We need a six-axis painting robot arm with a pressurised body, for paint shops that run their own lines and do their own repairs. Today their hoses hang outside the arm, where they drip and snag. Plan on 200 a year at no more than $30,000 each to build. The control cabinet is separate, stands outside the booth and feeds 400 V motors.

It carries 15 kg at 2.2 m reach, shoulder to wrist, with the gun's centre of mass up to 100 mm beyond the flange and 100 mm off its axis. Speeds from base to flange are 100, 100, 120, 360, 420 and 530°/s. The base turns 280° in all. The arm leans 90° forward or back wherever the base points, and 120° forward when it faces straight ahead on a pedestal. Each wrist axis makes a full turn both ways. Paths repeat to 0.5 mm. A 55 mm hose bundle must reach the gun without hanging outside the wrist. Guns need a Ø115 face with a Ø92 H7 recess 4 deep, eight M5 on Ø104, two 4 mm dowels on that circle 22.5° off the screws, and a Ø65 bore. Our floor frames take six M20 anchors: pairs 380, 550 and 600 apart, in rows 320 and 235 apart. The wall frames take six more in two columns 610 apart, 75, 275 and 475 above the floor. Keep it under 750 kg for the hoists.

Booths are full of solvent vapour, so IP65 and IEC 60079-2, with five air changes before power and ready within 20 minutes. Running into an end of travel at full speed should cost the owner a cheap part, not a casting. We're a machine shop with six fitters, and tooling for any one piece has to stay under $15,000.

The designer's answer:

**1. Loads at full stretch**

The worst case for the shoulder (J2) is the arm level and straight. I estimate 2,100 N m there, payload included. At the elbow (J3), with the housing taken as balanced, it is (28 kg × 0.64 m + 22 × 1.2 + 15 × 1.45) × 9.81 = 648 N m. The link masses are estimates.

In the wrist, the gun's centre lies at most 212 mm from the J5 axis and 314 mm from J4. That gives 46, 31 and 15 N m on J4, J5 and J6.

**2. The hoses take the middle of the wrist**

A compact wrist with all axes crossing fills its centre with shafts, so a 55 mm bundle would have to hang outside. I leave the centre open at Ø65 and bend the wrist twice by 70°. The flange can then point up to 140° away from the forearm. Two 45° bends would be kinder to the hoses but would stop at 90°.

The drive comes through three nested tubes round the hoses. Bevel gears carry J5 and J6 round the bends. Steel liners in the bends and carbon-filled PTFE liners in the gears keep the hoses off the teeth and lead static charge away.

**3. The wrist motors stay at the elbow**

Three motors with gearboxes weigh 15.9 kg. Moved 0.9 m out to the wrist, they would add 140 N m and take J3 to 95% of its rating. They would also bring wiring and purge air into the wrist. They sit in the elbow housing instead, and three shafts run along the forearm.

- The pinions have 17, 22 and 27 teeth and drive ring gears of 83, 78 and 73. Every pair sums to 100 teeth at module 1.5, so all three shafts lie 75 mm off the axis.
- The ring gears get smaller toward the forearm. Each passes the pinions in front of its own, so a fitter can slide the whole wrist on along two dowels.
- The J4 pinion stands furthest from its bearing and sees 160 N m / 62 mm = 2.6 kN. It is case hardened and has a second bearing at its tip.

**4. One drive for both J1 and J2**

A motor on the joint's axis would block the cables. I use hollow cycloidal reducers with the motor beside them and a spur pair between. The harness then runs through the joints and only twists. In J1 it reaches 41.5 mm from the axis, inside a tube of 44.45 mm radius.

| Joint | Motor | Ratio | Rated / peak, N m | Reducer rating, N m |
|---|---|---|---|---|
| J1, J2 | 5 kW | 176.5 | 2,371 / 7,113 | 3,136 |
| J3 | 2 kW | 153.7 | 831 / 2,450 | 980 |
| J4 | 0.75 kW | 48.8 | 105 / 160 | – |
| J5 | 0.75 kW | 42.5 | 88 / 160 | – |
| J6 | 0.75 kW | 32.4 | 65 / 160 | – |

J2 holds its load at 89% of rated torque, so I leave out a balancer, which is one more thing to wear. J1 carries no such weight and could have a smaller drive. Sharing the reducer, motor, gear, pinion and cable tube saves cost, and one set of spares serves both joints.

The tubes are nested, so the J4 and J5 motors also feel the next joint's reaction. At worst J4 carries 46 + 31 = 77 N m and J5 31 + 15 = 46 N m, both within rating.

**5. Iron below the shoulder, aluminium above**

An iron elbow housing would weigh some 40 kg more at 1.0 m. That adds 390 N m and takes J2 past its rating. Upper arm, elbow housing, forearm and the wrist's castings are therefore A356. The turret is grey iron, since its weight does not load J2.

Welded boxes need many fitter hours and distort before machining. Die-casting tools for links this size would break the $15,000 limit. Sand castings suit 200 a year; the cost target is still to be shown.

**6. End stops, and a base that is in the way**

Each main axis meets elastomer blocks 1.5° past its range. On J1, 650 J taken over 17 mm of crush peaks at 2 × 650 / 0.017 = 76 kN. The base takes that blow on a cast wedge, so it is ductile iron. J2's blocks are 48 mm thick, against 34 mm on J1, because the falling arm pushes on while it crushes them.

The wall anchors at 475 mm need tall posts behind J1, and the leaning arm can hit them. Fixed stops at 100° would clear the posts but miss the 120° forward dip. J2's stops therefore allow 135° each way, and the controller narrows that by sector of J1, never below 100°. It must start braking about 615 J / (7,113 − 2,100) N m = 0.12 rad, or 7°, before an edge. If it fails to, the arm strikes the base with no buffer between, so the posts and the base's side walls need renewable ones too, against J2's lean and J1's turn. Their size, and the lean they cost, have to be worked out, and the thin walls of arm and elbow must be shown to bear the blow.

**7. Keeping vapour out**

Purge air enters at the base, runs in a 10 mm tube to the wrist motors and flows back through every chamber that holds motors or wiring. At 100 l/min for 16 minutes it changes the estimated 275 l 5.8 times. A flow switch proves the flow, and a pressure switch cuts the drives below 50 Pa.

Flat covers bear metal to metal over 2 mm gaskets in 1.6 mm rebates. The squeeze is 20% however hard the screws are tightened.

**Making**

- Base, turret, dome, links and wrist elbows: sand cast, mostly with 1° draft and 3 mm of machining stock, then milled or turned at the seats.
- Bend liners and hose inlet: investment cast, for their curved bores.
- Gears: turned and hobbed, or milled for the bevels, then hardened and ground on their seats. The bevel flanks stay as hardened, and shims set their mesh.
- Covers, brackets and gaskets: cut flat from plate and sheet, with no dies.
- Bought: reducers, servos with brakes and absolute encoders, planetary gearboxes, bearings, seals, buffers, connectors and purge switches.

**Assembly and service**

1. Bolt the J1 reducer to the base, lower the turret on, then fit the J1 stop from below.
2. Hang the upper arm with its J2 reducer, and fit the J2 motor.
3. Add the elbow housing, the plate of wrist drives, the forearm, the hose inlet and the shafts' bearing plate.
4. Slide in the shafts and then the bench-built wrist. Clamp the couplings through the forearm hatches.
5. Lay the harness into slit rubber clamps, plugs and all, and close the covers.
6. Test for leaks, set the zeros and prove each interlock edge at jog speed.

The J1 and J2 motors come out under the dome, which has six screws; for J1's the cable clamp beside it comes off first. The J3 motor comes out through the elbow's side cover. The J2 and J3 brakes leave with their motors, so upper arm and forearm must first hang in slings from the hoist. A crash buffer is held by one screw. J1's two lie inside the base, so a floor frame needs an opening under the bottom cover to reach them. Do yours have one?

**Check against the brief**

The buffers on the posts and side walls are not yet in the model that follows. They and the other changes named below hold up its release.

- 15 kg with the stated gun offset: not yet shown. On the estimated masses J2 is tightest, at 89% of its rated torque, but how far heat in the closed turret lowers that rating has to be worked out. It may call for a larger motor or a balancer. Gear and bearing life is to be tested.
- Reach: met, 1,000 + 1,200 = 2,200 mm.
- Speeds: J1, J2 and each wrist axis alone are met below 3,000 rpm. J3 needs 3,074 rpm, 2% over rated, and is to be tested. Missed when wrist axes run together: J4 and J5 at full speed in the same sense would ask 5,530 rpm of the J5 motor, and with J6 as well 7,080 rpm of J6's, so the controller must slow them. Do your paths need full speed on several wrist axes at once? That would take lower ratios on J5 and J6. At 3,000 / 130 = 23:1 the J5 motor would hold 48 N m against 46, so it may have to grow.
- Base turn: met, 320°.
- Lean: met, at least 100° each way at any base angle, and 135° forward straight ahead. The buffers still to come on the posts and side walls may take no more than 10° of the 100°.
- Wrist turns: met, 540° each way.
- Repeat to 0.5 mm: missed for now, by estimate, on paths on which the load changes sides; the rest is to be tested. I estimate 4, 12 and 25 arcminutes of backlash at J4, J5 and J6 before shimming. At the gun they come to as much as 0.4, 0.7 and 0.7 mm and can add up, and shims take out only the bevels' share. A path therefore repeats to 0.5 mm only if the teeth lie on the same flanks at each pass, so the test must include paths on which the load changes sides. There the backlash that shims leave, 0.4 + 0.3 + 0.1 = 0.8 mm, is too much, so the ring gears and pinions must be cut closer or sprung before release.
- Hose bundle: the way is Ø65 clear throughout. How freely a 55 mm bundle follows the bends, and how long it lasts there, is to be tested. From the base to the inlet on the forearm it still runs outside the arm. Its conduit and holders there aren't in the model yet, and must be designed so that nothing drips or snags.
- Gun face: sizes met, Ø115 with a Ø92 recess 4 deep, eight M5 and two 4 mm dowels on Ø104, the dowels 22.5° off the screws, and a Ø65 bore. The recess is modelled at nominal size, so its H7 must stand on the flange's drawing.
- Floor and wall patterns: met, with Ø22 holes in pairs 380, 550 and 600 apart, rows 320 and 235 apart, and wall columns 610 apart at 75, 275 and 475 mm.
- Mass: to be confirmed by weighing the first robot. The design figure is 640 kg, and the pieces sum to about 680 kg, 9% under the 750 kg limit.
- IP65: to be tested.
- IEC 60079-2 and 20 minutes: 5.8 changes in 16 minutes by calculation; the purge is to be tested.
- Crash: missed for now at the posts and the base's side walls, and on J1 and J3, whose blocks are too thin for a live drive; the rest is to be tested. The buffers take 650 J on J1, 910 J on J2 and 250 J on J3, against an estimated 640, 615 and 210 J. On J2 the arm's falling weight can add some 90 J over 17 mm of crush, so J1's block would be 55 J short there. Over the 24 mm of J2's thicker block the weight adds 127 J, and 615 + 127 = 742 J leaves 168 J to spare, since the masses are estimates. The peak is 2 × 910 / 0.024 = 76 kN, no harder than on J1, and the arm's lugs and the turret's stops are to be tested at it. On J3 the weight can add 648 N m × 10 mm / 165 mm = 39 J. That leaves 1 J, so J3's buffers are to be tested with the forearm falling. None of these sums counts a drive that still pushes. At peak torque it would add 7,113 N m × 17 mm / 186 mm = 650 J on J1, 7,113 × 24 / 280 = 610 J on J2 and 2,450 × 10 / 165 = 148 J on J3, more than any block has to spare. The controller must therefore cut the drive as soon as its axis lags, and the crash tests must be run with the drives live. With 10 J to spare on J1 and 1 J on J3 even a quick cut comes too late, so their blocks must be made thicker first. The wrist axes have no hard stops, only the controller's limits.
- $30,000, tooling and fitters: not costed; castings, bought parts and hours have to be priced before release. Sand castings, flat covers, the shared J1/J2 drive and the slide-on wrist serve them.

Weak spots that stay open:

- The interlock lives in the controller, so the arm must hang in a sling when its brakes are released by hand.
- Forearm and gun can still reach the base, and each path must be checked for it.
- On a flat floor the elbow touches down at about 120° of lean, so the controller must end J2 short of that there.
- Some thick places in the castings feed through thinner walls, so the first ones are to be sectioned, and risers or chills added where they are porous.

design.py (build123d, millimetres) builds the pieces and their assembly, and ends with product, the parts list, where each made piece names the folder of its shop programs. Its other words: bodies: what moves as one, the first standing still; joins: how the copies of a body hold; joints: a tree, each at 0 in the pose drawn; couples: gears, screws, belts and cables; cables: drawn only; order: each copy with the way it comes from, and how far; show: about six seconds of the product at work; stands: false if it is held, hung or bolted down; mounted: what a wall, door or bench holds; bends: pressed aside as the other moves; yearly: how many are made in a year; spec: the ratings, loads, sizes and flows of such a product; drives: what moves each axis; tools: tool points with their payload. Part 1 of 5:

FILE: design.py
"""Six-axis pressurised painting robot with a hollow oblique wrist: 15 kg, 2.2 m reach."""

import math
from collections import namedtuple
from functools import cache
from types import SimpleNamespace as Sizes

from build123d import *


# ---------------------------------------------------------------- axes (x forward, y left, z up)
SHOULDER_Z, UPPER_ARM, FOREARM = 800, 1000, 1200
WRIST_BEND, WRIST_STEP, FLANGE_OUT = 70, 108.5, 87
J2_POSE, J3_POSE = 21, -10  # back from upright; up from square to the arm
J1_REACH, J2_REACH, J3_RANGE = 160, 135, (-65, 245)
J3_MIDDLE = sum(J3_RANGE) / 2
# The base's wall bracket stands in J2's swing over part of J1's turn, so the controller interlocks the two axes: in each sector of J1 it ends J2
# short of the bracket, and it keeps J1 out of a sector while J2 leans further than that sector allows
ARM_CLEARS, ELBOW_CLEARS, J1_BROADSIDE = 100, 118, 90  # the leans that keep the upper arm and the elbow housing off the bracket; J1 for J2's whole range
J2_SECTORS = [  # J1 from, to; J2's furthest lean back, forward
    (-J1_REACH, -125, J2_REACH, ARM_CLEARS),
    (-125, -55, ARM_CLEARS, ARM_CLEARS),
    (-55, 25, ARM_CLEARS, J2_REACH),
    (25, 75, ELBOW_CLEARS, J2_REACH),
    (75, 105, J2_REACH, J2_REACH),
    (105, 155, J2_REACH, ELBOW_CLEARS),
    (155, J1_REACH, J2_REACH, ARM_CLEARS),
]

ARM = Pos(0, 0, SHOULDER_Z) * Rot(0, -J2_POSE, 0)
ELBOW = ARM * Pos(0, 0, UPPER_ARM) * Rot(0, -J3_POSE, 0)
ALONG = Rot(0, 90, 0)  # z along the forearm, x down
BEND = Rot(0, WRIST_BEND, 0)
UNBEND = Pos(0, 0, WRIST_STEP) * Rot(0, -WRIST_BEND, 0)
W4 = ELBOW * Pos(FOREARM, 0, 0) * ALONG
W5 = W4 * BEND
W6 = W5 * UNBEND
FLIP = Rot(180, 0, 0)

# ---------------------------------------------------------------- shop standards
DRAFT, STOCK = 1, 3  # on sand castings
PILOT, TIGHT = 0.02, 0.005  # on the radius: off a spigot, and onto a bearing seat (k5)
MILLED_PLAY = 0.12  # on the diameter of a reducer's seat, which is too large for the boring head
GASKET, REBATE, REBATE_WIDTH, GASKET_PLAY = 2, 1.6, 5.5, 0.4  # each cover bears on metal, over a gasket in a rebate inside its screws: 20% squeeze
PITCH = {3: 0.5, 4: 0.7, 5: 0.8, 6: 1, 8: 1.25, 10: 1.5, 12: 1.75, 16: 2}
CLEAR = {3: 3.4, 4: 4.5, 5: 5.5, 6: 6.6, 8: 9, 10: 11, 12: 13.5}
CAP_HEAD = {3: (5.5, 2.5), 4: (7, 3), 5: (8.5, 4), 6: (10, 5), 8: (13, 6), 10: (16, 8), 12: (18, 10)}  # ISO 4762: head, key
UP, DOWN = (Align.CENTER, Align.CENTER, Align.MIN), (Align.CENTER, Align.CENTER, Align.MAX)

Holes = namedtuple("Holes", "at spots d depth thread seat sink reamed", defaults=(0, 0, 0, False))


def sind(angle):
    return math.sin(math.radians(angle))


def cosd(angle):
    return math.cos(math.radians(angle))


def tand(angle):
    return math.tan(math.radians(angle))


def polar(radius, angle):
    return radius * cosd(angle), radius * sind(angle)


def circle_of(radius, count, first=0):
    return [polar(radius, first + 360 * k / count) for k in range(count)]


def both_sides(spots):
    """The spots and their mirror images across the second axis."""
    return [*spots, *[(-u, v) for u, v in spots if abs(u) > 1e-6]]


def four(u, v):
    return [(u, v), (-u, v), (-u, -v), (u, -v)]


def face_at(origin, normal, across):
    return Plane(origin, x_dir=across, z_dir=normal).location


def top(z):
    return Pos(0, 0, z)


def under(z):
    """A face at height z that looks down. A pattern that is symmetric about x is the same on it."""
    return Pos(0, 0, z) * FLIP


def right(y):
    """A face at y that looks to the robot's right; its spots are (x, z)."""
    return face_at((0, y, 0), (0, -1, 0), (1, 0, 0))


def left(y):
    """A face at y that looks to the robot's left; its spots are (-x, z)."""
    return face_at((0, y, 0), (0, 1, 0), (-1, 0, 0))


def front(x):
    """A face at x that looks forward; its spots are (y, z)."""
    return face_at((x, 0, 0), (1, 0, 0), (0, 1, 0))


def back(x):
    """A face at x that looks back; its spots are (-y, z)."""
    return face_at((x, 0, 0), (-1, 0, 0), (0, -1, 0))


def tapped(at, spots, size, thread):
    """Drilled three pitches deeper than the thread."""
    return Holes(at, spots, size, thread + 3 * PITCH[size], thread)


def clearance(at, spots, size, depth, seat=0, sink=0):
    return Holes(at, spots, CLEAR[size], depth, 0, seat, sink)


def reamed(at, spots, d, depth):
    return Holes(at, spots, d, depth, reamed=True)


def tap_drill(size):
    return round(size - PITCH[size] + 0.001, 1)


def places(holes, lift=0):
    """Where a screw's head bears in each hole."""
    return [holes.at * Pos(u, v, lift - holes.sink) for u, v in holes.spots]


def chamfered(profile):
    """A profile's corners (r, z), or (r, z, c) with a chamfer c, as plain points."""
    points = []
    for before, here, after in zip([profile[-1], *profile], profile, [*profile[1:], profile[0]]):
        if len(here) == 2:
            points.append(here)
            continue
        for other in (before, after):
            run = math.dist(here[:2], other[:2])
            points.append(tuple(here[i] + (other[i] - here[i]) * here[2] / run for i in (0, 1)))
    return points


def turned(profile):
    """The solid that a profile of (r, z) gives about z."""
    with BuildPart() as part:
        with BuildSketch(Plane.XZ):
            with BuildLine():
                Polyline(*chamfered(profile), close=True)
            make_face()
        revolve(axis=Axis.Z)
    return part.part


def ring(inner, outer, z0, z1):
    return [(inner, z0), (outer, z0), (outer, z1), (inner, z1)]


def seal_groove(lip, floor, z, width):
    """The groove of a seal in a bore, in falling z."""
    return [(lip, z + width / 2), (floor, z + width / 2), (floor, z - width / 2), (lip, z - width / 2)]


def drill(*patterns):
    """Cuts the hole patterns in the part that is being built."""
    cutters = []
    for h in patterns:
        r = tap_drill(h.d) / 2 if h.thread else h.d / 2
        steps = [(0, -h.depth), (r, -h.depth)]
        if h.thread:
            steps += [(r, -h.thread), (h.d / 2, -h.thread)]
        if h.seat:
            steps += [(h.d / 2, -h.sink), (h.seat / 2, -h.sink)]
        cutter = turned([*steps, (steps[-1][0], 0.3), (0, 0.3)])
        cutters += [cutter.moved(h.at * Pos(u, v)) for u, v in h.spots]
    add(cutters, mode=Mode.SUBTRACT)


def bore(at, d, depth, above=10, lead=0):
    """Cuts a round seat into the face at, with a lead-in."""
    mouth = [(d / 2, -lead), (d / 2 + lead, 0), (d / 2 + lead, above)] if lead else [(d / 2, above)]
    cutter = turned([(0, -depth), (d / 2, -depth), *mouth, (0, above)])
    with Locations(at):
        add(cutter, mode=Mode.SUBTRACT)


def face_off(at, size=(3000, 3000), height=20):
    """Takes off the stock that stands above the face at."""
    with Locations(at):
        Box(*size, height, align=UP, mode=Mode.SUBTRACT)


def prism(outline, at, height, taper=0, mode=Mode.ADD):
    """Extrudes an outline from the face at."""
    extrude(at * outline, amount=abs(height), dir=Plane(at).z_dir * math.copysign(1, height), taper=taper, mode=mode)


def rounded(points, radius=0):
    """A polygon with round corners."""
    with BuildSketch() as sketch:
        with BuildLine():
            Polyline(*points, close=True)
        make_face()
        if radius:
            fillet(sketch.vertices(), radius)
    return sketch.sketch


def oblong(length, width, radius):
    with BuildSketch() as sketch:
        if 2 * radius < width:
            RectangleRounded(length, width, radius)
        else:
            SlotOverall(length, width)
    return sketch.sketch


def grown(sizes, by):
    """An oblong that stands so far outside the one of these sizes."""
    length, width, radius = sizes
    return oblong(length + 2 * by, width + 2 * by, radius + by)


def disc(radius):
    with BuildSketch() as sketch:
        Circle(radius)
    return sketch.sketch


def crowned(half_u, half_v, radius):
    """A rounded rectangle whose sides at +-u lean in from the parting, v = 0."""
    lean = half_u - half_v * tand(DRAFT)
    with BuildSketch() as sketch:
        with BuildLine():
            Polyline((half_u, 0), (lean, half_v), (-lean, half_v), (-half_u, 0), (-lean, -half_v), (lean, -half_v), close=True)
        make_face()
        fillet([v for v in sketch.vertices() if abs(v.Y) > 1], radius)
    return sketch.sketch


def blend(part, radius, lies):
    """Rounds the edges of the part that is being built whose middle point lies there."""
    fillet([edge for edge in part.edges() if lies(edge @ 0.5)], radius)


def near(a, b, within=0.01):
    return abs(a - b) < within


def plate(outline, thickness, *patterns, window=None):
    """A flat piece with its holes and its window."""
    with BuildPart() as part:
        prism(outline, top(0), thickness)
        if window:
            prism(window, top(0), thickness, mode=Mode.SUBTRACT)
        drill(*patterns)
    return part.part


def rebate(at, window):
    """Cuts a gasket's rebate into the face at. window(by) is the outline that lies so far outside the opening."""
    prism(window(REBATE_WIDTH), at * top(-REBATE), REBATE + 0.3, mode=Mode.SUBTRACT)


def gasket(window):
    return plate(window(REBATE_WIDTH - GASKET_PLAY), GASKET, window=window(GASKET_PLAY))


# ---------------------------------------------------------------- gear teeth
# Backlash is what each gear of a pair gives. The main drives' spur gears lie before their reducers; the wrist's lie after their gearboxes, and run closer.
PRESSURE, BACKLASH, WRIST_BACKLASH = 20, 0.08, 0.03
BEVEL_BACKLASH = 0.06  # the flanks stay as milled and hardened: a pair runs free until one gear stands 0.16 too near the apex


def half_gap(module, teeth, radius, backlash):
    """Half the angle of an involute tooth gap at that radius, in radians."""
    pitch = module * teeth / 2
    involute = lambda r: math.tan(a := math.acos(min(1, pitch * cosd(PRESSURE) / r))) - a
    return (math.pi * module / 2 + backlash) / 2 / pitch + involute(radius) - involute(pitch)


def spur_teeth(module, teeth, z0, z1, backlash=BACKLASH):
    """Cuts the gaps of a spur gear; a tooth is centred on +x."""
    pitch = module * teeth / 2
    root, tip = pitch - 1.25 * module, pitch + 1.05 * module
    foot = max(pitch * cosd(PRESSURE), pitch - module)
    flank = lambda r, side, narrow=1: polar(r, side * narrow * math.degrees(half_gap(module, teeth, r, backlash)))
    with BuildSketch() as gap:
        with BuildLine():
            for side in (1, -1):
                Line(flank(root, side, 0.7), flank(foot, side))
                ThreePointArc(flank(foot, side), flank(pitch, side), flank(tip, side))
            Line(flank(root, 1, 0.7), flank(root, -1, 0.7))
            Polyline(flank(tip, 1), (tip + module, 0), flank(tip, -1))
        make_face()
    cutter = Solid.extrude(gap.face().moved(top(z0)), (0, 0, z1 - z0))
    with PolarLocations(0, teeth, start_angle=180 / teeth):
        add(cutter, mode=Mode.SUBTRACT)


BEVEL_MODULE, BEVEL_CONE = 3, 90 - WRIST_BEND / 2
INNER_BEVEL, OUTER_BEVEL = Sizes(teeth=28, face=(-6.5, 0.9)), Sizes(teeth=36, face=(-9, 0))  # face: toe and heel, along the cone from where the module is measured
BEVEL_ROOT = 1.2  # dedendum in modules


def cone_distance(bevel):
    return BEVEL_MODULE * bevel.teeth / 2 / sind(BEVEL_CONE)


def bevel_point(bevel, height, share=1):
    """Radius and distance from the apex of a point that height above the pitch cone where the module is measured, scaled toward the apex."""
    rho = cone_distance(bevel)
    return share * (rho * sind(BEVEL_CONE) + height * cosd(BEVEL_CONE)), share * (rho * cosd(BEVEL_CONE) - height * sind(BEVEL_CONE))


def bevel_tips(bevel):
    """The blank's face cone: toe and heel."""
    return [bevel_point(bevel, BEVEL_MODULE, 1 + end / cone_distance(bevel)) for end in bevel.face]


def bevel_mouth(bevel, bore_radius):
    """Where the toe's cone meets the gear's bore."""
    r, depth = bevel_tips(bevel)[0]
    return bore_radius, depth + (r - bore_radius) * tand(BEVEL_CONE)


def bevel_flank(bevel, height):
    """A point of the flank at the heel, for a gap on +x and the apex above; after Tredgold."""
    virtual = bevel.teeth / cosd(BEVEL_CONE)
    radius = BEVEL_MODULE * virtual / 2 + height
    r, depth = bevel_point(bevel, height)
    return Vector(*polar(r, math.degrees(half_gap(BEVEL_MODULE, virtual, radius, BEVEL_BACKLASH)) / cosd(BEVEL_CONE)), -depth)


def bevel_teeth(bevel, at, first):
    """Cuts the gaps of a straight bevel gear that lies below its apex at; first: the first gap, in pitches from +x."""
    root, pitch, tip = (bevel_flank(bevel, h * BEVEL_MODULE) for h in (-BEVEL_ROOT, 0, 1.2))
    across = lambda p: Vector(p.X, -p.Y, p.Z)
    sections = []
    for share in (0.72, (bevel_tips(bevel)[1][0] + 0.6) / root.X):
        a, b, c = root * share, pitch * share, tip * share
        sections.append(Wire([Edge.make_three_point_arc(a, b, c), Edge.make_line(c, across(c)),
                              Edge.make_three_point_arc(across(c), across(b), across(a)), Edge.make_line(across(a), a)]))
    cutter = Solid.make_loft(sections, ruled=True)
    with Locations(*[at * Rot(0, 0, 360 * (k + first) / bevel.teeth) for k in range(bevel.teeth)]):
        add(cutter, mode=Mode.SUBTRACT)


# ---------------------------------------------------------------- bearings: the radii of their seats
Bearing = namedtuple("Bearing", "name inner outer width grams")
PINION_BEARING = Bearing("deep groove ball bearing 6009-2RS, 45 x 75 x 16", 22.5, 37.5, 16, 245)
ELBOW_PINION_BEARING = Bearing("deep groove ball bearing 6008-2RS, 40 x 68 x 15", 20, 34, 15, 195)
SHAFT_BEARING = Bearing("double-row angular contact bearing 3204-2RS, 20 x 47 x 20.6", 10, 23.5, 20.6, 160)
TIP_BEARING = Bearing("drawn cup needle bearing HK1210, 12 x 16 x 10", 6, 8, 10, 5)
J4_BEARING = Bearing("crossed roller ring RB15013, 150 x 180 x 13", 75, 90, 13, 680)
J5_BEARING = Bearing("crossed roller ring RA13008, 130 x 146 x 8", 65, 73, 8, 200)
MIDDLE_BEARING = Bearing("crossed roller ring RA11008, 110 x 126 x 8", 55, 63, 8, 180)
HAND_BEARING = Bearing("crossed roller ring RA9008, 90 x 106 x 8", 45, 53, 8, 150)
INNER_BEARING = Bearing("crossed roller ring RA8008, 80 x 96 x 8", 40, 48, 8, 130)

# ---------------------------------------------------------------- crash buffers
# Past its range each main axis meets a stop through an elastomer block, which is renewed after a crash. Crushed to half its thickness it takes the energy of
# the stretched arm, its payload and its motor at full speed: 640 J on J1, 615 J on J2 and 210 J on J3, at 76, 76 and 50 kN.
# J2's is thicker than J1's, since the arm's falling weight adds 127 J while it is crushed
Buffer = namedtuple("Buffer", "long wide thick floor screw screw_length joules")  # floor: what lies under its sunk screw's head
BUFFER, ARM_BUFFER, ELBOW_BUFFER = Buffer(42, 28, 34, 8, 6, 16, 650), Buffer(42, 28, 48, 8, 6, 16, 910), Buffer(30, 26, 20, 4, 5, 12, 250)
OVERRUN = 1.5  # degrees from the end of a range to the buffer


def buffer_hole(b):
    return clearance(top(b.thick), [(0, 0)], b.screw, b.thick + 1, CAP_HEAD[b.screw][0] + 1, b.thick - b.floor)


def flanks(apart, radius, offset):
    """The two flanks of a wedge that points along y; x leaves each. They lie flat on a stop's faces, offset from its radius, when wedge and stop are so many degrees apart."""
    return [Rot(0, 0, -s * apart) * Pos(-s * offset, radius) * Rot(0, 0, 90 - 90 * s) for s in (1, -1)]


def wedge_outline(flank, length, inner=(), outer=(), corner=4):
    """A wedge with flanks of that length, and further corners before and beyond them."""
    half = [*inner, *[tuple((flank * Pos(0, way * length / 2)).position)[:2] for way in (-1, 1)], *outer]
    return rounded([*half, *[(-u, v) for u, v in half[::-1]]], corner)


# ---------------------------------------------------------------- drives of J1, J2 and J3
# Each has its own frame: z toward the motor, z = 0 on the reducer's seat in the link that holds the motor, the pinion on +x.
SERVO_5KW = Sizes(frame=130, length=280, spigot=110, circle=145, screw=8, shaft=28, out=55, key=8, tip=8)
SERVO_2KW = Sizes(frame=100, length=230, spigot=95, circle=115, screw=6, shaft=24, out=45, key=8, tip=8)
SERVO_750W = Sizes(frame=80, length=132, spigot=70, circle=90, screw=6, shaft=19, out=35, key=6, tip=0)
SERVO_FLANGE, SERVO_SPIGOT, KEY_OUT = 12, 5, 3

BIG = Sizes(motor=SERVO_5KW, module=2, wheel=102, pinion=20, ratio=34.61, wheel_z=(4, 25), hub=55, hub_screws=(63, 6, 25), tube=50, tube_bore=44.45,
            tube_z=(-125, 45), chamber=110, chamber_z=34, roof_z=50, lobe=28, bearing=PINION_BEARING, motor_z=102, port=85)
SMALL = Sizes(motor=SERVO_2KW, module=1.5, wheel=92, pinion=22, ratio=36.75, wheel_z=(10, 26), hub=37.5, hub_screws=(44, 5, 20), tube=33, tube_bore=28.575,
              tube_z=(-90, 44), chamber=75, chamber_z=33, roof_z=48, lobe=23, bearing=ELBOW_PINION_BEARING, motor_z=92, port=58)
SLEEVE_Z, SHAFT_END, TIP_SEAT = 42, 47, 9  # the pinion's sleeve, the floor of its bore, its screw's counterbore
SLEEVE_SHOULDER, BEARING_FLOAT = 3, 1  # the sleeve runs in a bearing of its own, which takes the teeth's load off the motor's shaft and floats in its seat
O_RING, O_GROOVE, O_DEPTH, O_FROM_END, TUBE_PLAY = 3, 4.15, 2.4, 3, 0.05
# The tubes of J1 and J2 stand still in the turret. J3's is screwed to the arm, and the elbow housing turns round its hardened end on a shaft seal
J3_SEAL = Sizes(inner=32.5, outer=37.5, z=(SMALL.chamber_z, SMALL.chamber_z + 8))
TUBE_FLANGE, TUBE_LAND_Z, TUBE_LEAD, TUBE_WAY = (46, 5), 28, (1, 3), 35  # radius and thickness; where the land begins; its lead-in for the lip; its way through the arm's web
TUBE_HOLES = clearance(under(SMALL.tube_z[0] - TUBE_FLANGE[1]), circle_of(41, 4, 45), 4, TUBE_FLANGE[1] + 1)

BIG_CASE = Sizes(outer=222, flange=(-120, -57), spigot=177.5, boss=196, boss_z=-35, carrier=170, length=135, bolts=207, carrier_bolts=150, bolt_seat=-60)
SMALL_CASE = Sizes(outer=125, flange=35, spigot=100, spigot_z=8, carrier=88, length=72, bolts=113, carrier_bolts=68)

J1_Z, J2_Y, J3_Y, J1_MOTOR_ANGLE = 455, -160, -168, 45
J1_FRAME = top(J1_Z) * Rot(0, 0, J1_MOTOR_ANGLE)
J2_FRAME = Pos(0, 0, SHOULDER_Z) * left(J2_Y)
J3_FRAME = left(J3_Y)  # in the elbow housing

BIG_CASE_HOLES = clearance(top(BIG_CASE.flange[1]), circle_of(BIG_CASE.bolts, 16), 12, 64, 20, 5)
BIG_CARRIER_HOLES = clearance(under(-BIG_CASE.length), circle_of(BIG_CASE.carrier_bolts, 12, 15), 12, 136, 20, BIG_CASE.length + BIG_CASE.bolt_seat)
SMALL_CASE_HOLES = clearance(under(-SMALL_CASE.flange), circle_of(SMALL_CASE.bolts, 12, 15), 8, 36, 14, 9)
SMALL_CARRIER_HOLES = tapped(under(-SMALL_CASE.length), circle_of(SMALL_CASE.carrier_bolts, 10), 10, 24)
# Grease goes in at a port low in the carrier's far face, under the arm's covers, and drives the old grease through the cycloid stage and out at the gear chamber's vent.
BIG_GREASE_PORT = tapped(under(-BIG_CASE.length), [polar(95, 120)], 10, 15)._replace(depth=BIG_CASE.length + 1)
SMALL_GREASE_PORT = tapped(under(-SMALL_CASE.length), [polar(SMALL_CASE.carrier_bolts, 54)], 10, 15)._replace(depth=SMALL_CASE.length + 6)
ELBOW_RING_Z = O_FROM_END + O_GROOVE / 2 - SMALL_CASE.length  # the O-ring of J3's tube, in the carrier
TAB, TAB_THICK, TAB_SPOTS = (24, 36), 4.76, [(-6, -10), (6, -10)]  # the zero marks of J1, J2 and J3
NIPPLE, NIPPLE_RADIUS, NIPPLE_ANGLES = 11, 212, (60, 240)  # the two angled grease nipples of a large reducer's case
CASE_TAB_HOLES = tapped(right(1 - BIG_CASE.outer) * Pos(0, -59), TAB_SPOTS, 4, 10)


def centres(drive):
    return drive.module * (drive.wheel + drive.pinion) / 2


def motor_face(drive):
    return Pos(centres(drive), 0, drive.motor_z)


def motor_spots(motor):
    return circle_of(motor.circle / 2, 4, 45)


def motor_taps(drive, frame):
    return tapped(frame * motor_face(drive), motor_spots(drive.motor), drive.motor.screw, 2.5 * drive.motor.screw)


def grease_ports(drive, frame, angles):
    """Vents of a gear chamber, plugged from inside the link; the upper one is opened for a change of grease."""
    return tapped(frame * top(drive.roof_z), [polar(drive.port, a) for a in angles], 10, 20)


def hub_taps(drive):
    radius, size, length = drive.hub_screws
    return tapped(top(drive.wheel_z[0]), circle_of(radius, 8, 22.5), size, length - 8)


def wheel_holes(drive):
    radius, size, _ = drive.hub_screws
    z0, z1 = drive.wheel_z
    return clearance(top(z1), circle_of(radius, 8, 22.5), size, z1 - z0 + 1, CAP_HEAD[size][0] + 1, size + 3)


def wheel_profile(drive):
    z0, z1 = drive.wheel_z
    tip = drive.module * (drive.wheel + 2) / 2
    return [(drive.hub, z0, 0.5), (tip, z0, 0.5), (tip, z1, 0.5), (drive.hub, z1, 0.5)]


def pinion_span(drive):
    return drive.wheel_z[0] - 1, drive.wheel_z[1] + 1


def pinion_profile(drive):
    z0, z1 = pinion_span(drive)
    tip, neck = drive.module * (drive.pinion + 2) / 2, drive.module * (drive.pinion - 3) / 2
    end, hole = drive.motor_z - SERVO_SPIGOT - 2, drive.motor.shaft / 2
    journal, sleeve, shoulder = drive.bearing.inner + TIGHT, drive.bearing.inner + SLEEVE_SHOULDER, SLEEVE_Z + drive.bearing.width
    return [(7, z0), (tip, z0, 0.5), (tip, z1), (neck, z1), (neck, SLEEVE_Z), (journal, SLEEVE_Z, 0.5), (journal, shoulder), (sleeve, shoulder), (sleeve, end, 1),
            (hole, end, 0.5), (hole, SHAFT_END), (4.5, SHAFT_END), (4.5, z0 + TIP_SEAT), (7, z0 + TIP_SEAT)]


def pinion_seat(drive):
    """The mouth of the seat of a pinion's bearing, and its depth."""
    return Pos(centres(drive), 0, SLEEVE_Z + drive.bearing.width + BEARING_FLOAT), drive.bearing.width + 2 * BEARING_FLOAT


def tube_rings(drive):
    """Where the two O-rings of a cable tube lie."""
    return drive.tube_z[0] + O_FROM_END + O_GROOVE / 2, drive.tube_z[1] - O_FROM_END - O_GROOVE / 2


def ring_groove(drive, z):
    """The groove of an O-ring in a cable tube, in rising z."""
    return seal_groove(drive.tube - TUBE_PLAY, drive.tube - O_DEPTH, z, O_GROOVE)[::-1]


def tube_profile(drive):
    r, (z0, z1) = drive.tube - TUBE_PLAY, drive.tube_z
    return [(drive.tube_bore, z0, 1), (r, z0, 1), *[p for z in tube_rings(drive) for p in ring_groove(drive, z)], (r, z1, 1), (drive.tube_bore, z1, 1)]


def elbow_tube_profile():
    r, (z0, z1), (flange, thick), (across, along) = SMALL.tube - TUBE_PLAY, SMALL.tube_z, TUBE_FLANGE, TUBE_LEAD
    return [(SMALL.tube_bore, z0 - thick, 1.5), (flange, z0 - thick, 0.5), (flange, z0, 0.5), (r, z0), *ring_groove(SMALL, ELBOW_RING_Z), (r, TUBE_LAND_Z - 1), (J3_SEAL.inner, TUBE_LAND_Z),
            (J3_SEAL.inner, z1 - along), (J3_SEAL.inner - across, z1), (SMALL.tube_bore, z1, 1)]


def centre_gear(drive):
    with BuildPart() as part:
        add(turned(wheel_profile(drive)))
        spur_teeth(drive.module, drive.wheel, drive.wheel_z[0] - 1, drive.wheel_z[1] + 1)
        drill(wheel_holes(drive))
    return part.part


def motor_pinion(drive):
    z0, z1 = pinion_span(drive)
    with BuildPart() as part:
        add(turned(pinion_profile(drive)))
        spur_teeth(drive.module, drive.pinion, z0 - 1, z1 + 1)
        with Locations((0, 0, SHAFT_END + 5)):  # keyway, DIN 6885
            Box(drive.motor.shaft / 2 + KEY_OUT + 0.3, drive.motor.key, 60, align=(Align.MIN, Align.CENTER, Align.MIN), mode=Mode.SUBTRACT)
    return part.part


def make_centre_gear():
    return centre_gear(BIG)


def make_elbow_gear():
    return centre_gear(SMALL)


def make_motor_pinion():
    return motor_pinion(BIG)


def make_elbow_pinion():
    return motor_pinion(SMALL)


def make_cable_tube():
    return turned(tube_profile(BIG))


def make_elbow_tube():
    with BuildPart() as part:
        add(turned(elbow_tube_profile()))
        drill(TUBE_HOLES)
    return part.part


def drive_walls(drive, frame, seat, seat_z):
    """Takes out of a room the metal that carries a drive: the reducer's seat, the gear chamber's roof and the motor's boss."""
    prism(disc(seat), frame * top(-20), 20 + seat_z, mode=Mode.SUBTRACT)
    prism(disc(drive.chamber + 12), frame, drive.roof_z, mode=Mode.SUBTRACT)
    prism(oblong(drive.motor.frame + 2, drive.motor.frame + 2, 18), frame * Pos(centres(drive), 0), drive.motor_z + STOCK, mode=Mode.SUBTRACT)


def drive_rooms(drive, frame):
    """Adds to a room the cored gear chamber, the way of the cable tube and the pocket for the pinion."""
    prism(disc(drive.chamber), frame * top(-STOCK - 1), drive.chamber_z + STOCK + 1)
    prism(disc(drive.tube_bore), frame, drive.roof_z + 5)
    prism(disc(drive.lobe), frame * Pos(centres(drive), 0, -STOCK - 1), drive.motor_z)
    mouth, depth = pinion_seat(drive)
    prism(disc(drive.bearing.outer - STOCK), frame * mouth, STOCK - depth)
    prism(disc(drive.motor.spigot / 2 - STOCK), frame * mouth, drive.motor_z + 9 - mouth.position.Z)


def tube_seats(drive):
    """Diameter and depth of the bores in a gear chamber's roof."""
    depth = drive.tube_z[1] - drive.chamber_z
    if drive is BIG:
        return [(2 * drive.tube, depth + 0.2)]
    return [(2 * drive.tube + 1, depth + 1), (2 * J3_SEAL.outer, J3_SEAL.z[1] - drive.chamber_z)]


def drive_seats(drive, frame):
    """The machined seats of the cable tube or its seal, the motor and its pinion's bearing."""
    for d, depth in tube_seats(drive):
        bore(frame * under(drive.chamber_z), d, depth, 1, 1)
    face_off(frame * motor_face(drive), (drive.motor.frame + 4,) * 2, STOCK + 1)
    bore(frame * motor_face(drive), drive.motor.spigot, SERVO_SPIGOT + 2, 1, 0.5)
    mouth, depth = pinion_seat(drive)
    bore(frame * mouth, 2 * drive.bearing.outer, depth, 1, 1)


# ---------------------------------------------------------------- base
BASE_BACK, BASE_HALF, BASE_HEIGHT, BASE_TOP = -450, 330, 510, J1_Z + BIG_CASE.flange[0]
PAD_Z, FOOT_Z, FOOT_FRONT, DRUM, SIDE_ANGLE, BASE_WALL = 10, 35, 200, 228, 7, 11
POST_X, POST_Y, BACK_X, WEB_TOP, WEB_END, WEB_WALL = -422, 255, -436, 497, -128, 13
DECK_Z, KERB_RADIUS, KERB_Z, SADDLE_Z, SADDLE_RADIUS = 300, 278, 365, 354, 260
WEB_BLEND, POST_BLEND, FOOT_BLEND = 40, 8, 8
FOOT = [(BASE_BACK - STOCK, BASE_HALF), (-410, BASE_HALF), (50, 269), (135, 240), (FOOT_FRONT, 190)]
FOOT_PADS = [(100, 135, 210), (-200, 235, -108), (-460, 255, -365)]  # from x, from y, to x
HATCH, HATCH_SEAT, HATCH_Z, HATCH_BOLTS, BOTTOM_THICK = 170, 200, 20, 186, 6.35
SIDE = face_at((DRUM * sind(SIDE_ANGLE), -DRUM * cosd(SIDE_ANGLE), 0), (sind(SIDE_ANGLE), -cosd(SIDE_ANGLE), 0), (cosd(SIDE_ANGLE), sind(SIDE_ANGLE), 0))
LEFT_SIDE = face_at((DRUM * sind(SIDE_ANGLE), DRUM * cosd(SIDE_ANGLE), 0), (sind(SIDE_ANGLE), cosd(SIDE_ANGLE), 0), (-cosd(SIDE_ANGLE), sind(SIDE_ANGLE), 0))
PANEL_BACK, PANEL_Z = 298, 158
PANEL_FACE = SIDE * Pos(-PANEL_BACK, PANEL_Z, 1)
BATTERY_FACE = LEFT_SIDE * Pos(PANEL_BACK, PANEL_Z, 1)  # a like land on the left side, for the battery hatch
PANEL, PANEL_THICK, PANEL_WINDOW = (244, 120, 8), 4.76, (208, 84, 12)
PANEL_SPOTS = [(u, v) for u in (-112, -56, 0, 56, 112) for v in (-52, 52)] + [(-114, 0), (114, 0)]
LUG, LUG_FACE = (38, 112, 43), SIDE * Pos(-80, 165, -8)
ANCHOR_SEAT, ANCHOR_RISE = 40, 2  # each anchor's ISO 7089 washer M20, 37 across, lies on a low boss that is milled from the side; raised, not sunk

# J1's stop hangs under the reducer's carrier, inside the base. Its two buffers meet a wedge that is cast under the reducer's seat, at the back
J1_STOP = under(J1_Z - BIG_CASE.length)  # z runs down from the carrier
J1_STOP_HEAD, J1_STOP_DEPTH, J1_STOP_STEP = (95, 200, 26), 65, (170, 23)  # from, to, width; beyond the step's radius it passes under the reducer's seat
J1_STOP_FOOT, J1_STOP_THICK = [(70, 72), (130, 72), (J1_STOP_STEP[0], 22)], 20  # half of its outline
J1_STOP_SCREWS, J1_STOP_PINS, J1_STOP_PIN = [(u, s * 32) for u in (84, 124) for s in (1, -1)], [(102, s * 56) for s in (1, -1)], (16, 40)
J1_STOP_HOLES = clearance(top(J1_STOP_THICK), J1_STOP_SCREWS, 10, J1_STOP_THICK + 1)
J1_STOP_DOWELS = reamed(under(0), J1_STOP_PINS, J1_STOP_PIN[0], J1_STOP_THICK - 3)  # blind, so that no dowel can drop into the base
J1_STOP_PIN_PLAY = 0.5  # in the carrier's drilled holes: the dowels only take the blow, and bear before the screws do
CARRIER_STOP_HOLES = [tapped(J1_FRAME.inverse() * J1_STOP, J1_STOP_SCREWS, 10, 20), Holes(J1_FRAME.inverse() * J1_STOP, J1_STOP_PINS, J1_STOP_PIN[0] + J1_STOP_PIN_PLAY, J1_STOP_PIN[1] - J1_STOP_DOWELS.depth + 1)]
J1_BUFFER_RADIUS = J1_STOP_HEAD[1] - BUFFER.wide / 2
J1_BUFFERS = [Pos(J1_BUFFER_RADIUS, 0, J1_STOP_DEPTH - BUFFER.long / 2) * face(s * J1_STOP_HEAD[2] / 2) * Rot(0, 0, 90) for face, s in ((left, 1), (right, -1))]
J1_BUFFER_TAP = tapped(J1_BUFFERS[0], [(0, 0)], BUFFER.screw, J1_STOP_HEAD[2] + 4)  # through, for both screws
J1_WEDGE = flanks(180 - J1_REACH - OVERRUN, J1_BUFFER_RADIUS + 2, J1_STOP_HEAD[2] / 2 + BUFFER.thick)[0]
J1_WEDGE_TAIL, J1_WEDGE_Z = [(22, 235), (8, KERB_RADIUS + 4)], 248

FLOOR_HOLES = Holes(under(0), [(x, s * y) for x, y in ((170, 190), (-150, 275), (-385, 300)) for s in (1, -1)], 22, FOOT_Z + ANCHOR_RISE + STOCK + 1)  # for M20 anchors
FLOOR_DOWELS = reamed(under(0), [(x, s * y) for x, y in ((135, 216), (-108, 275), (-340, 298)) for s in (1, -1)], 12, FOOT_Z + 1)
WALL_HOLES = Holes(back(BASE_BACK), both_sides([(305, z) for z in (75, 275, 475)]), 22, POST_X - BASE_BACK + ANCHOR_RISE + STOCK + 1)
WALL_DOWELS = reamed(back(BASE_BACK), both_sides([(305, z) for z in (175, 375)]), 12, POST_X - BASE_BACK + 1)
FLOOR_SEATS, WALL_SEATS = ([at * Pos(*spot, ANCHOR_RISE) for spot in holes.spots] for at, holes in ((top(FOOT_Z), FLOOR_HOLES), (front(POST_X), WALL_HOLES)))
BASE_TAPS = tapped(top(BASE_TOP), BIG_CASE_HOLES.spots, 12, 26)
BOTTOM_TAPS = tapped(under(HATCH_Z), circle_of(HATCH_BOLTS, 12), 6, 12)
PANEL_TAPS, BATTERY_TAPS = (tapped(at, PANEL_SPOTS, 5, 8.5) for at in (PANEL_FACE, BATTERY_FACE))
BASE_PLUG = tapped(Rot(0, 0, -15) * front(DRUM - 4), [(0, 314)], 10, 12.5)  # a blind tapping for the user's fittings, plugged against paint


def panel_window(by):
    return grown(PANEL_WINDOW, by)


def bottom_window(by):
    return disc(HATCH + by)


def base_plan(inset):
    """The drum with its two tangent side walls."""
    r, x = DRUM - inset, BACK_X + inset
    touch = polar(r, 90 - SIDE_ANGLE)
    y = touch[1] + (touch[0] - x) * tand(SIDE_ANGLE)
    with BuildSketch() as sketch:
        with BuildLine():
            Polyline(touch, (x, y), (x, -y), (touch[0], -touch[1]))
            ThreePointArc((touch[0], -touch[1]), (r, 0), touch)
        make_face()
    return sketch.sketch


def above_webs():
    """What lies above the webs' slope and the reducer's seat, seen from the side."""
    slope = (WEB_TOP - BASE_TOP) / (WEB_END - POST_X)
    with BuildSketch() as sketch:
        add(rounded([(BASE_BACK, WEB_TOP + (POST_X - BASE_BACK) * slope), (WEB_END, BASE_TOP), (300, BASE_TOP), (300, 600), (BASE_BACK, 600)]))
        fillet([v for v in sketch.vertices() if near(v.X, WEB_END)], WEB_BLEND)
    return sketch.sketch


def foot_plan():
    with BuildSketch() as sketch:
        with BuildLine():
            Polyline(*FOOT, *[(x, -y) for x, y in FOOT[::-1]], close=True)
        make_face()
        fillet([v for v in sketch.vertices() if 0 < v.X < FOOT_FRONT - 1], 220)
    return sketch.sketch


@cache
def base_outside():
    lean = (BASE_HEIGHT - FOOT_Z) * tand(DRAFT)
    with BuildPart() as pocket:  # between the webs, down to the deck; a kerb stands round the reducer
        prism(base_plan(WEB_WALL + lean), top(DECK_Z), 220, -DRAFT)
        add(turned([(0, DECK_Z), (KERB_RADIUS + BASE_WALL + 4, DECK_Z), (KERB_RADIUS + BASE_WALL + 1, KERB_Z, 3), (0, KERB_Z)]), mode=Mode.SUBTRACT)
        add(turned([(0, BASE_TOP), (KERB_RADIUS - 1.5, BASE_TOP, 5), (KERB_RADIUS, KERB_Z - 3), (KERB_RADIUS + 3, KERB_Z), (KERB_RADIUS + 6, BASE_HEIGHT), (0, BASE_HEIGHT)]))
    with BuildPart() as foot:
        prism(foot_plan(), top(FOOT_Z), PAD_Z - FOOT_Z, DRAFT)
        for x0, y0, x1 in FOOT_PADS:
            for side in (1, -1):
                with BuildSketch(mode=Mode.PRIVATE) as pad:
                    add(foot_plan())
                    offset(amount=-0.6, kind=Kind.INTERSECTION)
                    add(rounded([(x0, side * y0), (x1, side * y0), (x1, side * 340), (x0, side * 340)]), mode=Mode.INTERSECT)
                prism(pad.sketch, top(PAD_Z), -PAD_Z - STOCK, 2)
        prism(disc(DRUM), top(FOOT_Z), PAD_Z - FOOT_Z, DRAFT)
        prism(disc(HATCH_SEAT + 1), under(HATCH_Z - STOCK), 30, -3, Mode.SUBTRACT)
    with BuildPart() as skirt:  # the blend from the walls into the foot
        prism(base_plan(0), top(FOOT_Z), 2 * FOOT_BLEND, DRAFT)
        prism(base_plan(-2 * FOOT_BLEND), top(FOOT_Z), -1)
        fillet([e for e in skirt.edges().group_by(Axis.Z)[2] if near(base_plan(0).moved(top(FOOT_Z)).distance_to(e @ 0.5), 0)], FOOT_BLEND)
        for at in FLOOR_SEATS:
            prism(disc(ANCHOR_SEAT / 2), at * top(STOCK), -STOCK - ANCHOR_RISE - 1, -DRAFT)
        prism(foot_plan(), top(FOOT_Z), 2 * FOOT_BLEND, mode=Mode.INTERSECT)
    with BuildPart() as part:
        prism(base_plan(0), top(FOOT_Z), BASE_HEIGHT - FOOT_Z, DRAFT)
        prism(above_webs(), right(400), 800, mode=Mode.SUBTRACT)
        add(pocket.part, mode=Mode.SUBTRACT)
        with Locations(back(BASE_BACK) * Pos(0, SADDLE_Z + SADDLE_RADIUS)):
            Cylinder(SADDLE_RADIUS, 60, align=DOWN, mode=Mode.SUBTRACT)
        prism(disc(BIG_CASE.outer), top(BASE_TOP), STOCK, 5)
        for side in (1, -1):
            with BuildPart(mode=Mode.PRIVATE) as post:
                with Locations((BASE_BACK - STOCK, side * (POST_Y + BASE_HALF) / 2, FOOT_Z)):
                    Box(POST_X - BASE_BACK + STOCK, BASE_HALF - POST_Y, BASE_HEIGHT - FOOT_Z, align=(Align.MIN, Align.CENTER, Align.MIN))
                fillet([e for e in post.edges() if e.center().X > BASE_BACK and e.center().Z > FOOT_Z + 1], 5)
            add(post.part)
        blend(part, POST_BLEND, lambda p: near(p.X, POST_X) and near(p.Z, BASE_HEIGHT / 2, 30) and abs(p.Y) < BASE_HALF - 30)
        add([foot.part, skirt.part])
        for at in WALL_SEATS:
            prism(disc(ANCHOR_SEAT / 2), at * top(STOCK), -STOCK - ANCHOR_RISE - 3)
        with BuildPart(mode=Mode.PRIVATE) as lug:  # lifting lug
            prism(oblong(*LUG[:2], 4), LUG_FACE, LUG[2] + 8, 2)
            prism(oblong(LUG[0] + 36, LUG[1] + 12, 8), LUG_FACE, 16, 40)
        add([lug.part, lug.part.mirror(Plane.XZ)])
        for at in (PANEL_FACE, BATTERY_FACE):
            prism(grown(PANEL, 1), at * top(-8), 8 + STOCK)
    return part.part


@cache
def base_room():
    with BuildPart() as part:
        prism(base_plan(BASE_WALL), top(FOOT_Z - 10), BASE_TOP - BASE_WALL - FOOT_Z + 8, DRAFT)
        add(turned(ring(KERB_RADIUS + 2, 600, DECK_Z - BASE_WALL, BASE_HEIGHT)), mode=Mode.SUBTRACT)
        prism(disc(DRUM + 4), top(BASE_TOP - 34), 100, mode=Mode.SUBTRACT)
        prism(disc(HATCH_SEAT + 8), top(0), FOOT_Z + 6, mode=Mode.SUBTRACT)
        prism(disc(BIG_CASE.spigot - STOCK), top(100), BASE_TOP + STOCK - 100)
        prism(wedge_outline(J1_WEDGE, BUFFER.wide + 4, outer=J1_WEDGE_TAIL, corner=2), Rot(0, 0, 90) * top(J1_WEDGE_Z), BASE_TOP - BASE_WALL - J1_WEDGE_Z, mode=Mode.SUBTRACT)
        prism(disc(HATCH), top(HATCH_Z - STOCK - 1), 45)
        for at in (PANEL_FACE, BATTERY_FACE):
            prism(panel_window(0), at * top(STOCK), -30)
    return part.part


def make_base():
    with BuildPart() as part:
        add(base_outside())
        add(base_room(), mode=Mode.SUBTRACT)
        face_off(under(0))
        face_off(back(BASE_BACK))
        for at in (PANEL_FACE, BATTERY_FACE):
            face_off(at, (PANEL[0] + 6, PANEL[1] + 6), STOCK + 1)
            rebate(at, panel_window)
        bore(top(BASE_TOP), 2 * BIG_CASE.outer + 2, 0, STOCK + 1)
        bore(top(BASE_TOP), 2 * BIG_CASE.spigot + MILLED_PLAY, 18, 1, 1)
        bore(under(HATCH_Z), 2 * HATCH_SEAT, 0, STOCK + 1)
        rebate(under(HATCH_Z), bottom_window)
        drill(FLOOR_HOLES, FLOOR_DOWELS, WALL_HOLES, WALL_DOWELS, BASE_TAPS, BOTTOM_TAPS, PANEL_TAPS, BATTERY_TAPS, BASE_PLUG)
        for at in FLOOR_SEATS + WALL_SEATS:
            bore(at, ANCHOR_SEAT + 0.5, 0, STOCK + 1)
    return part.part


def j1_stop_outline():
    return rounded([*J1_STOP_FOOT, *[(u, -v) for u, v in J1_STOP_FOOT[::-1]]], 8)


def j1_head_outline():
    start, end, width = J1_STOP_HEAD
    return Pos((start + end) / 2, 0) * oblong(end - start, width, 1)


def make_j1_stop():
    with BuildPart() as part:
        prism(j1_stop_outline(), top(0), J1_STOP_THICK)
        prism(j1_head_outline(), top(0), J1_STOP_DEPTH)
        with Locations((J1_STOP_STEP[0], 0, 0)):
            Box(50, 50, J1_STOP_STEP[1], align=(Align.MIN, Align.CENTER, Align.MIN), mode=Mode.SUBTRACT)
        drill(J1_STOP_HOLES, J1_STOP_DOWELS, J1_BUFFER_TAP)
    return part.part

# The connector plate, the bottom cover, and the hatch that carries the battery pack, its board and the pressure switch
POWER_AT, SIGNAL_AT, POWER_THREAD, SIGNAL_THREAD = (-30, 0), (46, 0), 50, 25
AIR_AT, SENSE_AT, RELIEF_AT, EARTH_AT, AIR_THREAD = (88, 28), (90, 0), (88, -26), (-95, 5), 16
SAFE_AT, SAFE_THREAD = (92, 29), 12  # on the hatch, far from all other wiring: the connector of the purge switches
PANEL_HOLES = clearance(top(PANEL_THICK), PANEL_SPOTS, 5, 6)
PANEL_CUTS = [Holes(top(PANEL_THICK), spots, d + 0.5, 6) for spots, d in (([POWER_AT], POWER_THREAD), ([SIGNAL_AT], SIGNAL_THREAD), ([AIR_AT, RELIEF_AT], AIR_THREAD))]
PANEL_PLUGS = tapped(top(PANEL_THICK), [(-90, 36), (-72, -33), (-4, -35)], 3, 6)  # for the chains of the connectors' caps, plugged against paint
PANEL_PORTS = [tapped(top(PANEL_THICK), [SENSE_AT], 8, 8), tapped(top(PANEL_THICK), [EARTH_AT], 6, 8), PANEL_PLUGS]
BOTTOM_AT = top(HATCH_Z - BOTTOM_THICK)
BOTTOM_HOLES = clearance(under(0), BOTTOM_TAPS.spots, 6, 7)
BOARD, BOARD_THICK, BOARD_SPOTS, STANDOFF = (110, 58, 4), 1.6, four(49, 23), 12
BOARD_INPUT, PACK_PLUGS, PACK_PITCH = (0, 16), [(-46, -10), (-46, 10)], 2.5  # its header, and the sockets of the pack in use and of the one that relieves it
BOARD_OUTPUTS = [(u, v) for v in (-2, -18) for u in (-22, 4, 30)]
PACK, PACK_FOOT, PACK_SPOTS, PACK_GLAND = (62, 20, 21), (84, 3), [(-36.5, 0), (36.5, 0)], (-24, 6)  # its potted body, its foot, and its lead's place and height
HEAVY_PLATE, SWITCH_SPOTS = 9.53, [(-36, 0), (36, 0)]
BOARD_PLACE, SWITCH_PLACE, PACK_PLACE = Pos(-43, -11) * FLIP, Pos(58, 0) * FLIP, Pos(-43, 30) * FLIP  # on the hatch's inner face
BATTERY_HOLES = clearance(top(HEAVY_PLATE), PANEL_SPOTS, 5, 10)
BATTERY_FIXINGS = [tapped(BOARD_PLACE, BOARD_SPOTS, 3, 6), tapped(SWITCH_PLACE, SWITCH_SPOTS, 4, 5.5), tapped(PACK_PLACE, PACK_SPOTS, 3, 6)]
SAFE_HOLE = Holes(top(HEAVY_PLATE), [SAFE_AT], SAFE_THREAD + 0.5, 10)


# The harness: each cable keeps its lane, and is gripped on both sides of J1, J2 and J3. It lies untwisted with each joint in the middle of its range,
# and a joint twists it 250 degrees a metre at most. Ten lanes go on to the arm; the four outer ones end at the J1 and J2 motors
POWER_D, ENCODER_D, AIR_D, EARTH_D = (15, 15, 11, 9, 9, 9), 6, 10, 4
LANE_RADIUS, OUTER_LANE_RADIUS, LEAD_RADIUS, VENT = 17.5, 34, 15, 14  # the purge air flows back through a vent in the middle of each clamp but that of the motor leads
POWER_LANES = [*[polar(OUTER_LANE_RADIUS, a) for a in (55, 125)], *[polar(LANE_RADIUS, a) for a in (72, 288, 144, 0)]]
ENCODER_LANES = [*[polar(OUTER_LANE_RADIUS, a) for a in (25, 155)], *[polar(LANE_RADIUS, a) for a in (108, 36, 180, 324)]]
AIR_LANE, EARTH_LANE = polar(LANE_RADIUS, 216), polar(LANE_RADIUS, 252)
POWER_LEADS, ENCODER_LEADS = ([polar(LEAD_RADIUS, a) for a in angles] for angles in ((45, 135), (330, 210)))
CLAMP_THICK, CLAMP_TIGHT, CLAMP_GRIP = 12, 0.8, 0.5  # a clamp is larger than its seat on the radius, and its holes are smaller than the cables
CLAMP_SLIT = 0.4  # each cable is laid in from the rim, plugs and all; the slits shut as the clamp is pressed into its bracket
BRACKET, BRACKET_SCREWS, SPACER, POST = (106, 176, 40), circle_of(75, 2, 90), 120, 300
EYE_BRACKET, EYE_EAR, EYE_SCREWS = 33, 8, both_sides([(15, 42)])
BRACKET_HOLES = clearance(top(HEAVY_PLATE), BRACKET_SCREWS, 6, 10)
EYE_HOLES = clearance(top(HEAVY_PLATE), EYE_SCREWS, 6, 10)
SPACER_SEATS = tapped(top(BOTTOM_THICK), BRACKET_SCREWS, 6, 10)


def clamp_holes(*lanes):
    return [Holes(top(CLAMP_THICK), spots, d - CLAMP_GRIP, CLAMP_THICK + 5) for d, spots in lanes]


def harness_holes(first):
    """A hole for each cable of the motors from first on, for the purge tube and for the earth lead."""
    return clamp_holes(*[(d, [lane]) for d, lane in zip(POWER_D[first:], POWER_LANES[first:])], (ENCODER_D, ENCODER_LANES[first:]), (AIR_D, [AIR_LANE]), (EARTH_D, [EARTH_LANE]))


LEAD_HOLES = clamp_holes((POWER_D[0], POWER_LEADS), (ENCODER_D, ENCODER_LEADS))


def clamp_outline(seat, holes):
    """A disc with a slit from each lane to its rim."""
    with BuildSketch() as sketch:
        Circle(seat + CLAMP_TIGHT)
        with Locations(*[Pos(u, v) * Rot(0, 0, math.degrees(math.atan2(v, u))) for h in holes for u, v in h.spots]):
            Rectangle(seat, CLAMP_SLIT, align=(Align.MIN, Align.CENTER), mode=Mode.SUBTRACT)
    return sketch.sketch


def make_harness_clamp():
    return plate(clamp_outline(BIG.tube_bore, harness_holes(0)), CLAMP_THICK, *harness_holes(0), window=disc(VENT / 2))


def make_arm_clamp():
    return plate(clamp_outline(SMALL.tube_bore, harness_holes(2)), CLAMP_THICK, *harness_holes(2), window=disc(VENT / 2))


def make_lead_clamp():
    return plate(clamp_outline(SMALL.tube_bore, LEAD_HOLES), CLAMP_THICK, *LEAD_HOLES)


def make_harness_bracket():
    return plate(oblong(*BRACKET), HEAVY_PLATE, BRACKET_HOLES, window=disc(BIG.tube_bore))


def make_eye_bracket():
    u, v = EYE_SCREWS[0]
    with BuildSketch() as outline:
        Circle(EYE_BRACKET)
        with Locations((0, (v + EYE_EAR) / 2)):
            RectangleRounded(2 * (u + EYE_EAR), v + EYE_EAR, EYE_EAR)
        fillet([corner for corner in outline.vertices() if 1 < corner.Y < EYE_BRACKET], 5)
    return plate(outline.sketch, HEAVY_PLATE, EYE_HOLES, window=disc(SMALL.tube_bore))


def make_connector_plate():
    return plate(oblong(*PANEL), PANEL_THICK, PANEL_HOLES, *PANEL_CUTS, *PANEL_PORTS)


def make_battery_hatch():
    return plate(oblong(*PANEL), HEAVY_PLATE, BATTERY_HOLES, SAFE_HOLE, *BATTERY_FIXINGS)


def make_panel_gasket():
    return gasket(panel_window)


def make_bottom_cover():
    return plate(disc(HATCH_SEAT - 2), BOTTOM_THICK, BOTTOM_HOLES, SPACER_SEATS)


def make_bottom_gasket():
    return gasket(bottom_window)


def make_battery_board():
    return plate(oblong(*BOARD), BOARD_THICK, Holes(top(BOARD_THICK), BOARD_SPOTS, 3.2, 2))


# ---------------------------------------------------------------- turret and dome
TURRET_HALF, TURRET_RIGHT, TURRET_LEFT, TURRET_FLOOR, TURRET_WALL = 255, -175, 258, 462, 10
RIM_Z, RIM_TILT, RIM_WIDTH, RIM_THICK = 557, 34, 34, 18
RIM = face_at((0, TURRET_LEFT, RIM_Z), (0, cosd(RIM_TILT), sind(RIM_TILT)), (-1, 0, 0))  # its y runs up the slope
RIM_CENTRE = (SHOULDER_Z - RIM_Z) / cosd(RIM_TILT)
NECK, NECK_Z, NECK_ROOM, NECK_TOP, PILOT_DEPTH = 213, 423, 198, 472, 13
TURRET_PAD_X, TURRET_PAD_WIDTH = 263, 62
TURRET_PADS = [(750, [-127, 73]), (520, [-127, 23, 173])]  # height, tapped holes
PAD_SKIN, PAD_BOSS = 13, 8  # the pads of turret and upper arm are cored out from within to this thickness, but for a boss of this radius behind each tapped hole
# A rib leads from each reducer's seat to the front wall, where the riser stands that feeds the seat
FEED_RIBS, FEED_RIB_HEIGHT, FEED_RIB_X = [(98, 495, 70), (-145, 846, 54)], 70, 140  # y, z and width for J1 and J2; where they begin
EYE_X, EYE_Y, EYE_Z, EYE_RADIUS = 214, -95, 980, 20  # bosses for lifting eyes
NECK_BLEND, EYE_BLEND, PAD_BLEND, PAD_EDGE = 10, 8, 5, 3
STOP_RADIUS, STOP_ANGLE = 280, 155
STOP_BASE, STOP_BLOCK, STOP_SPOTS = (130, 40, 12), (44, 41), [(-47, 0), (47, 0)]
STOP_PIN, STOP_PIN_LENGTH, STOP_PIN_SEAT, STOP_BOSS = 20, 45, 22, 28  # a hardened dowel under each stop block takes the blow, in a boss behind the wall
ZERO_PLATE, ZERO_TONGUE, ZERO_THICK, ZERO_SPOTS = (72, 42), (36, 10), 12.7, [(-24, 5), (24, 5)]  # J1's zero mark
STOP_MARK = (2, 1)  # a groove across each stop block; the one on the elbow is J3's zero mark
VEE, GAUGE_PIN, GAUGE_RADIUS = (4, 5), 6, 275  # half the width, and the depth, of a zero mark; the pin that zeroes J2 lies on both its flanks
J2_TAB_FACE = right(TURRET_RIGHT) * Pos(0, SHOULDER_Z + GAUGE_RADIUS - GAUGE_PIN / 2 * math.hypot(*VEE) / VEE[0] + VEE[1] - TAB[1] / 2)  # J2's zero mark, behind the arm
LEAD_CLAMP_FOOT = Pos(-19, 64, J1_Z + BIG.roof_z)  # between the two motors
ZERO_FACE = right(-NECK) * Pos(0, 440)
J2_STOPS = [right(TURRET_RIGHT) * Pos(0, SHOULDER_Z) * Rot(0, 0, s * STOP_ANGLE) * Pos(0, STOP_RADIUS) for s in (1, -1)]

DOME_WALL, DOME_HALF, DOME_SEAT = 7.5, 251, 10
DOME_GASKET, DOME_GAP, LIMITER = 3, 2, 12  # sponge, squeezed by a third: the screws clamp on a washer that lies in it
DOME_LOW_SPOTS, DOME_TOP_SPOTS = both_sides([(65, 15), (190, 15)]), both_sides([(55, 572)])
DOME_PIVOT = (2, -14)  # up the slope and off the rim: the sections fan about this line
DOME_ROWS = [(0, 600, 247, 302), (6, 556, 228, 262), (13, 520, 195, 205), (24, 472, 140, 135), (34, 420, 90, 80), (44, 354, 52, 48),
             (55, 272, 30, 30), (68, 198, 24, 24), (78, 162, 22, 22), (88, 132, 22, 22)]  # angle, reach, corner across, corner along
DOME_AT = RIM * top(DOME_GAP)

CARRIER_TAPS = [tapped(frame * under(0), BIG_CARRIER_HOLES.spots, 12, 24) for frame in (J1_FRAME, J2_FRAME)]
TURRET_MOTOR_TAPS = [motor_taps(BIG, frame) for frame in (J1_FRAME, J2_FRAME)]
TURRET_PORTS = [grease_ports(BIG, J1_FRAME, (80, 130)), grease_ports(BIG, J2_FRAME, (135, 225))]
TURRET_PAD_TAPS = [tapped(face(s * TURRET_PAD_X), [(s * y, z) for z, row in TURRET_PADS for y in row], 8, 10) for face, s in ((front, 1), (back, -1))]
EYE_TAPS = tapped(top(EYE_Z), both_sides([(EYE_X, EYE_Y)]), 16, 28)
J2_STOP_TAPS = [tapped(at, STOP_SPOTS, 8, 20) for at in J2_STOPS]
ROOF_TAPS = tapped(J2_FRAME * top(BIG.roof_z), BRACKET_SCREWS, 6, 8)
ZERO_TAPS = tapped(ZERO_FACE, ZERO_SPOTS, 6, 12)
J2_TAB_TAPS = tapped(J2_TAB_FACE, TAB_SPOTS, 4, 8)
POST_TAPS = tapped(LEAD_CLAMP_FOOT, EYE_SCREWS, 6, 9.5)
RIM_TAPS = tapped(RIM, DOME_LOW_SPOTS + DOME_TOP_SPOTS, 6, 10)
STOP_HOLES = clearance(top(STOP_BASE[2]), STOP_SPOTS, 8, 13, 14, 8)
STOP_PIN_HOLE = reamed(under(0), [(0, 0)], STOP_PIN, STOP_PIN_LENGTH - STOP_PIN_SEAT + 1)
DOME_LOW_HOLES = clearance(top(DOME_SEAT), DOME_LOW_SPOTS, 6, DOME_SEAT + 1)
DOME_TOP_HOLES = clearance(top(45), DOME_TOP_SPOTS, 6, 46, 11, 45 - DOME_SEAT)


def arch(half, floor):
    """The turret seen along J2."""
    with BuildSketch() as sketch:
        with BuildLine():
            Polyline((half, SHOULDER_Z), (half, floor), (-half, floor), (-half, SHOULDER_Z))
            ThreePointArc((-half, SHOULDER_Z), (0, SHOULDER_Z + half), (half, SHOULDER_Z))
        make_face()
    return sketch.sketch


def wedge(right_y, left_y, floor, off_rim):
    """The turret seen from the front."""
    slope_y = lambda z: TURRET_LEFT - (z - RIM_Z) * tand(RIM_TILT) + off_rim / cosd(RIM_TILT)
    knee, peak = RIM_Z + (slope_y(RIM_Z) - left_y) / tand(RIM_TILT), SHOULDER_Z + TURRET_HALF + 30
    return rounded([(right_y, floor), (left_y, floor), (left_y, knee), (slope_y(peak), peak), (right_y, peak)])


def rim_outline(inset):
    """The slanted cut through the arch."""
    half = TURRET_HALF - inset
    along = half / cosd(RIM_TILT)
    with BuildSketch() as sketch:
        with Locations((0, RIM_CENTRE)):
            Ellipse(half, along)
            Rectangle(2 * half + 2, along + 1, align=(Align.CENTER, Align.MAX), mode=Mode.SUBTRACT)
            Rectangle(2 * half, RIM_CENTRE - inset, align=(Align.CENTER, Align.MAX))
        fillet(sketch.vertices().group_by(Axis.Y)[0], 20)
    return sketch.sketch
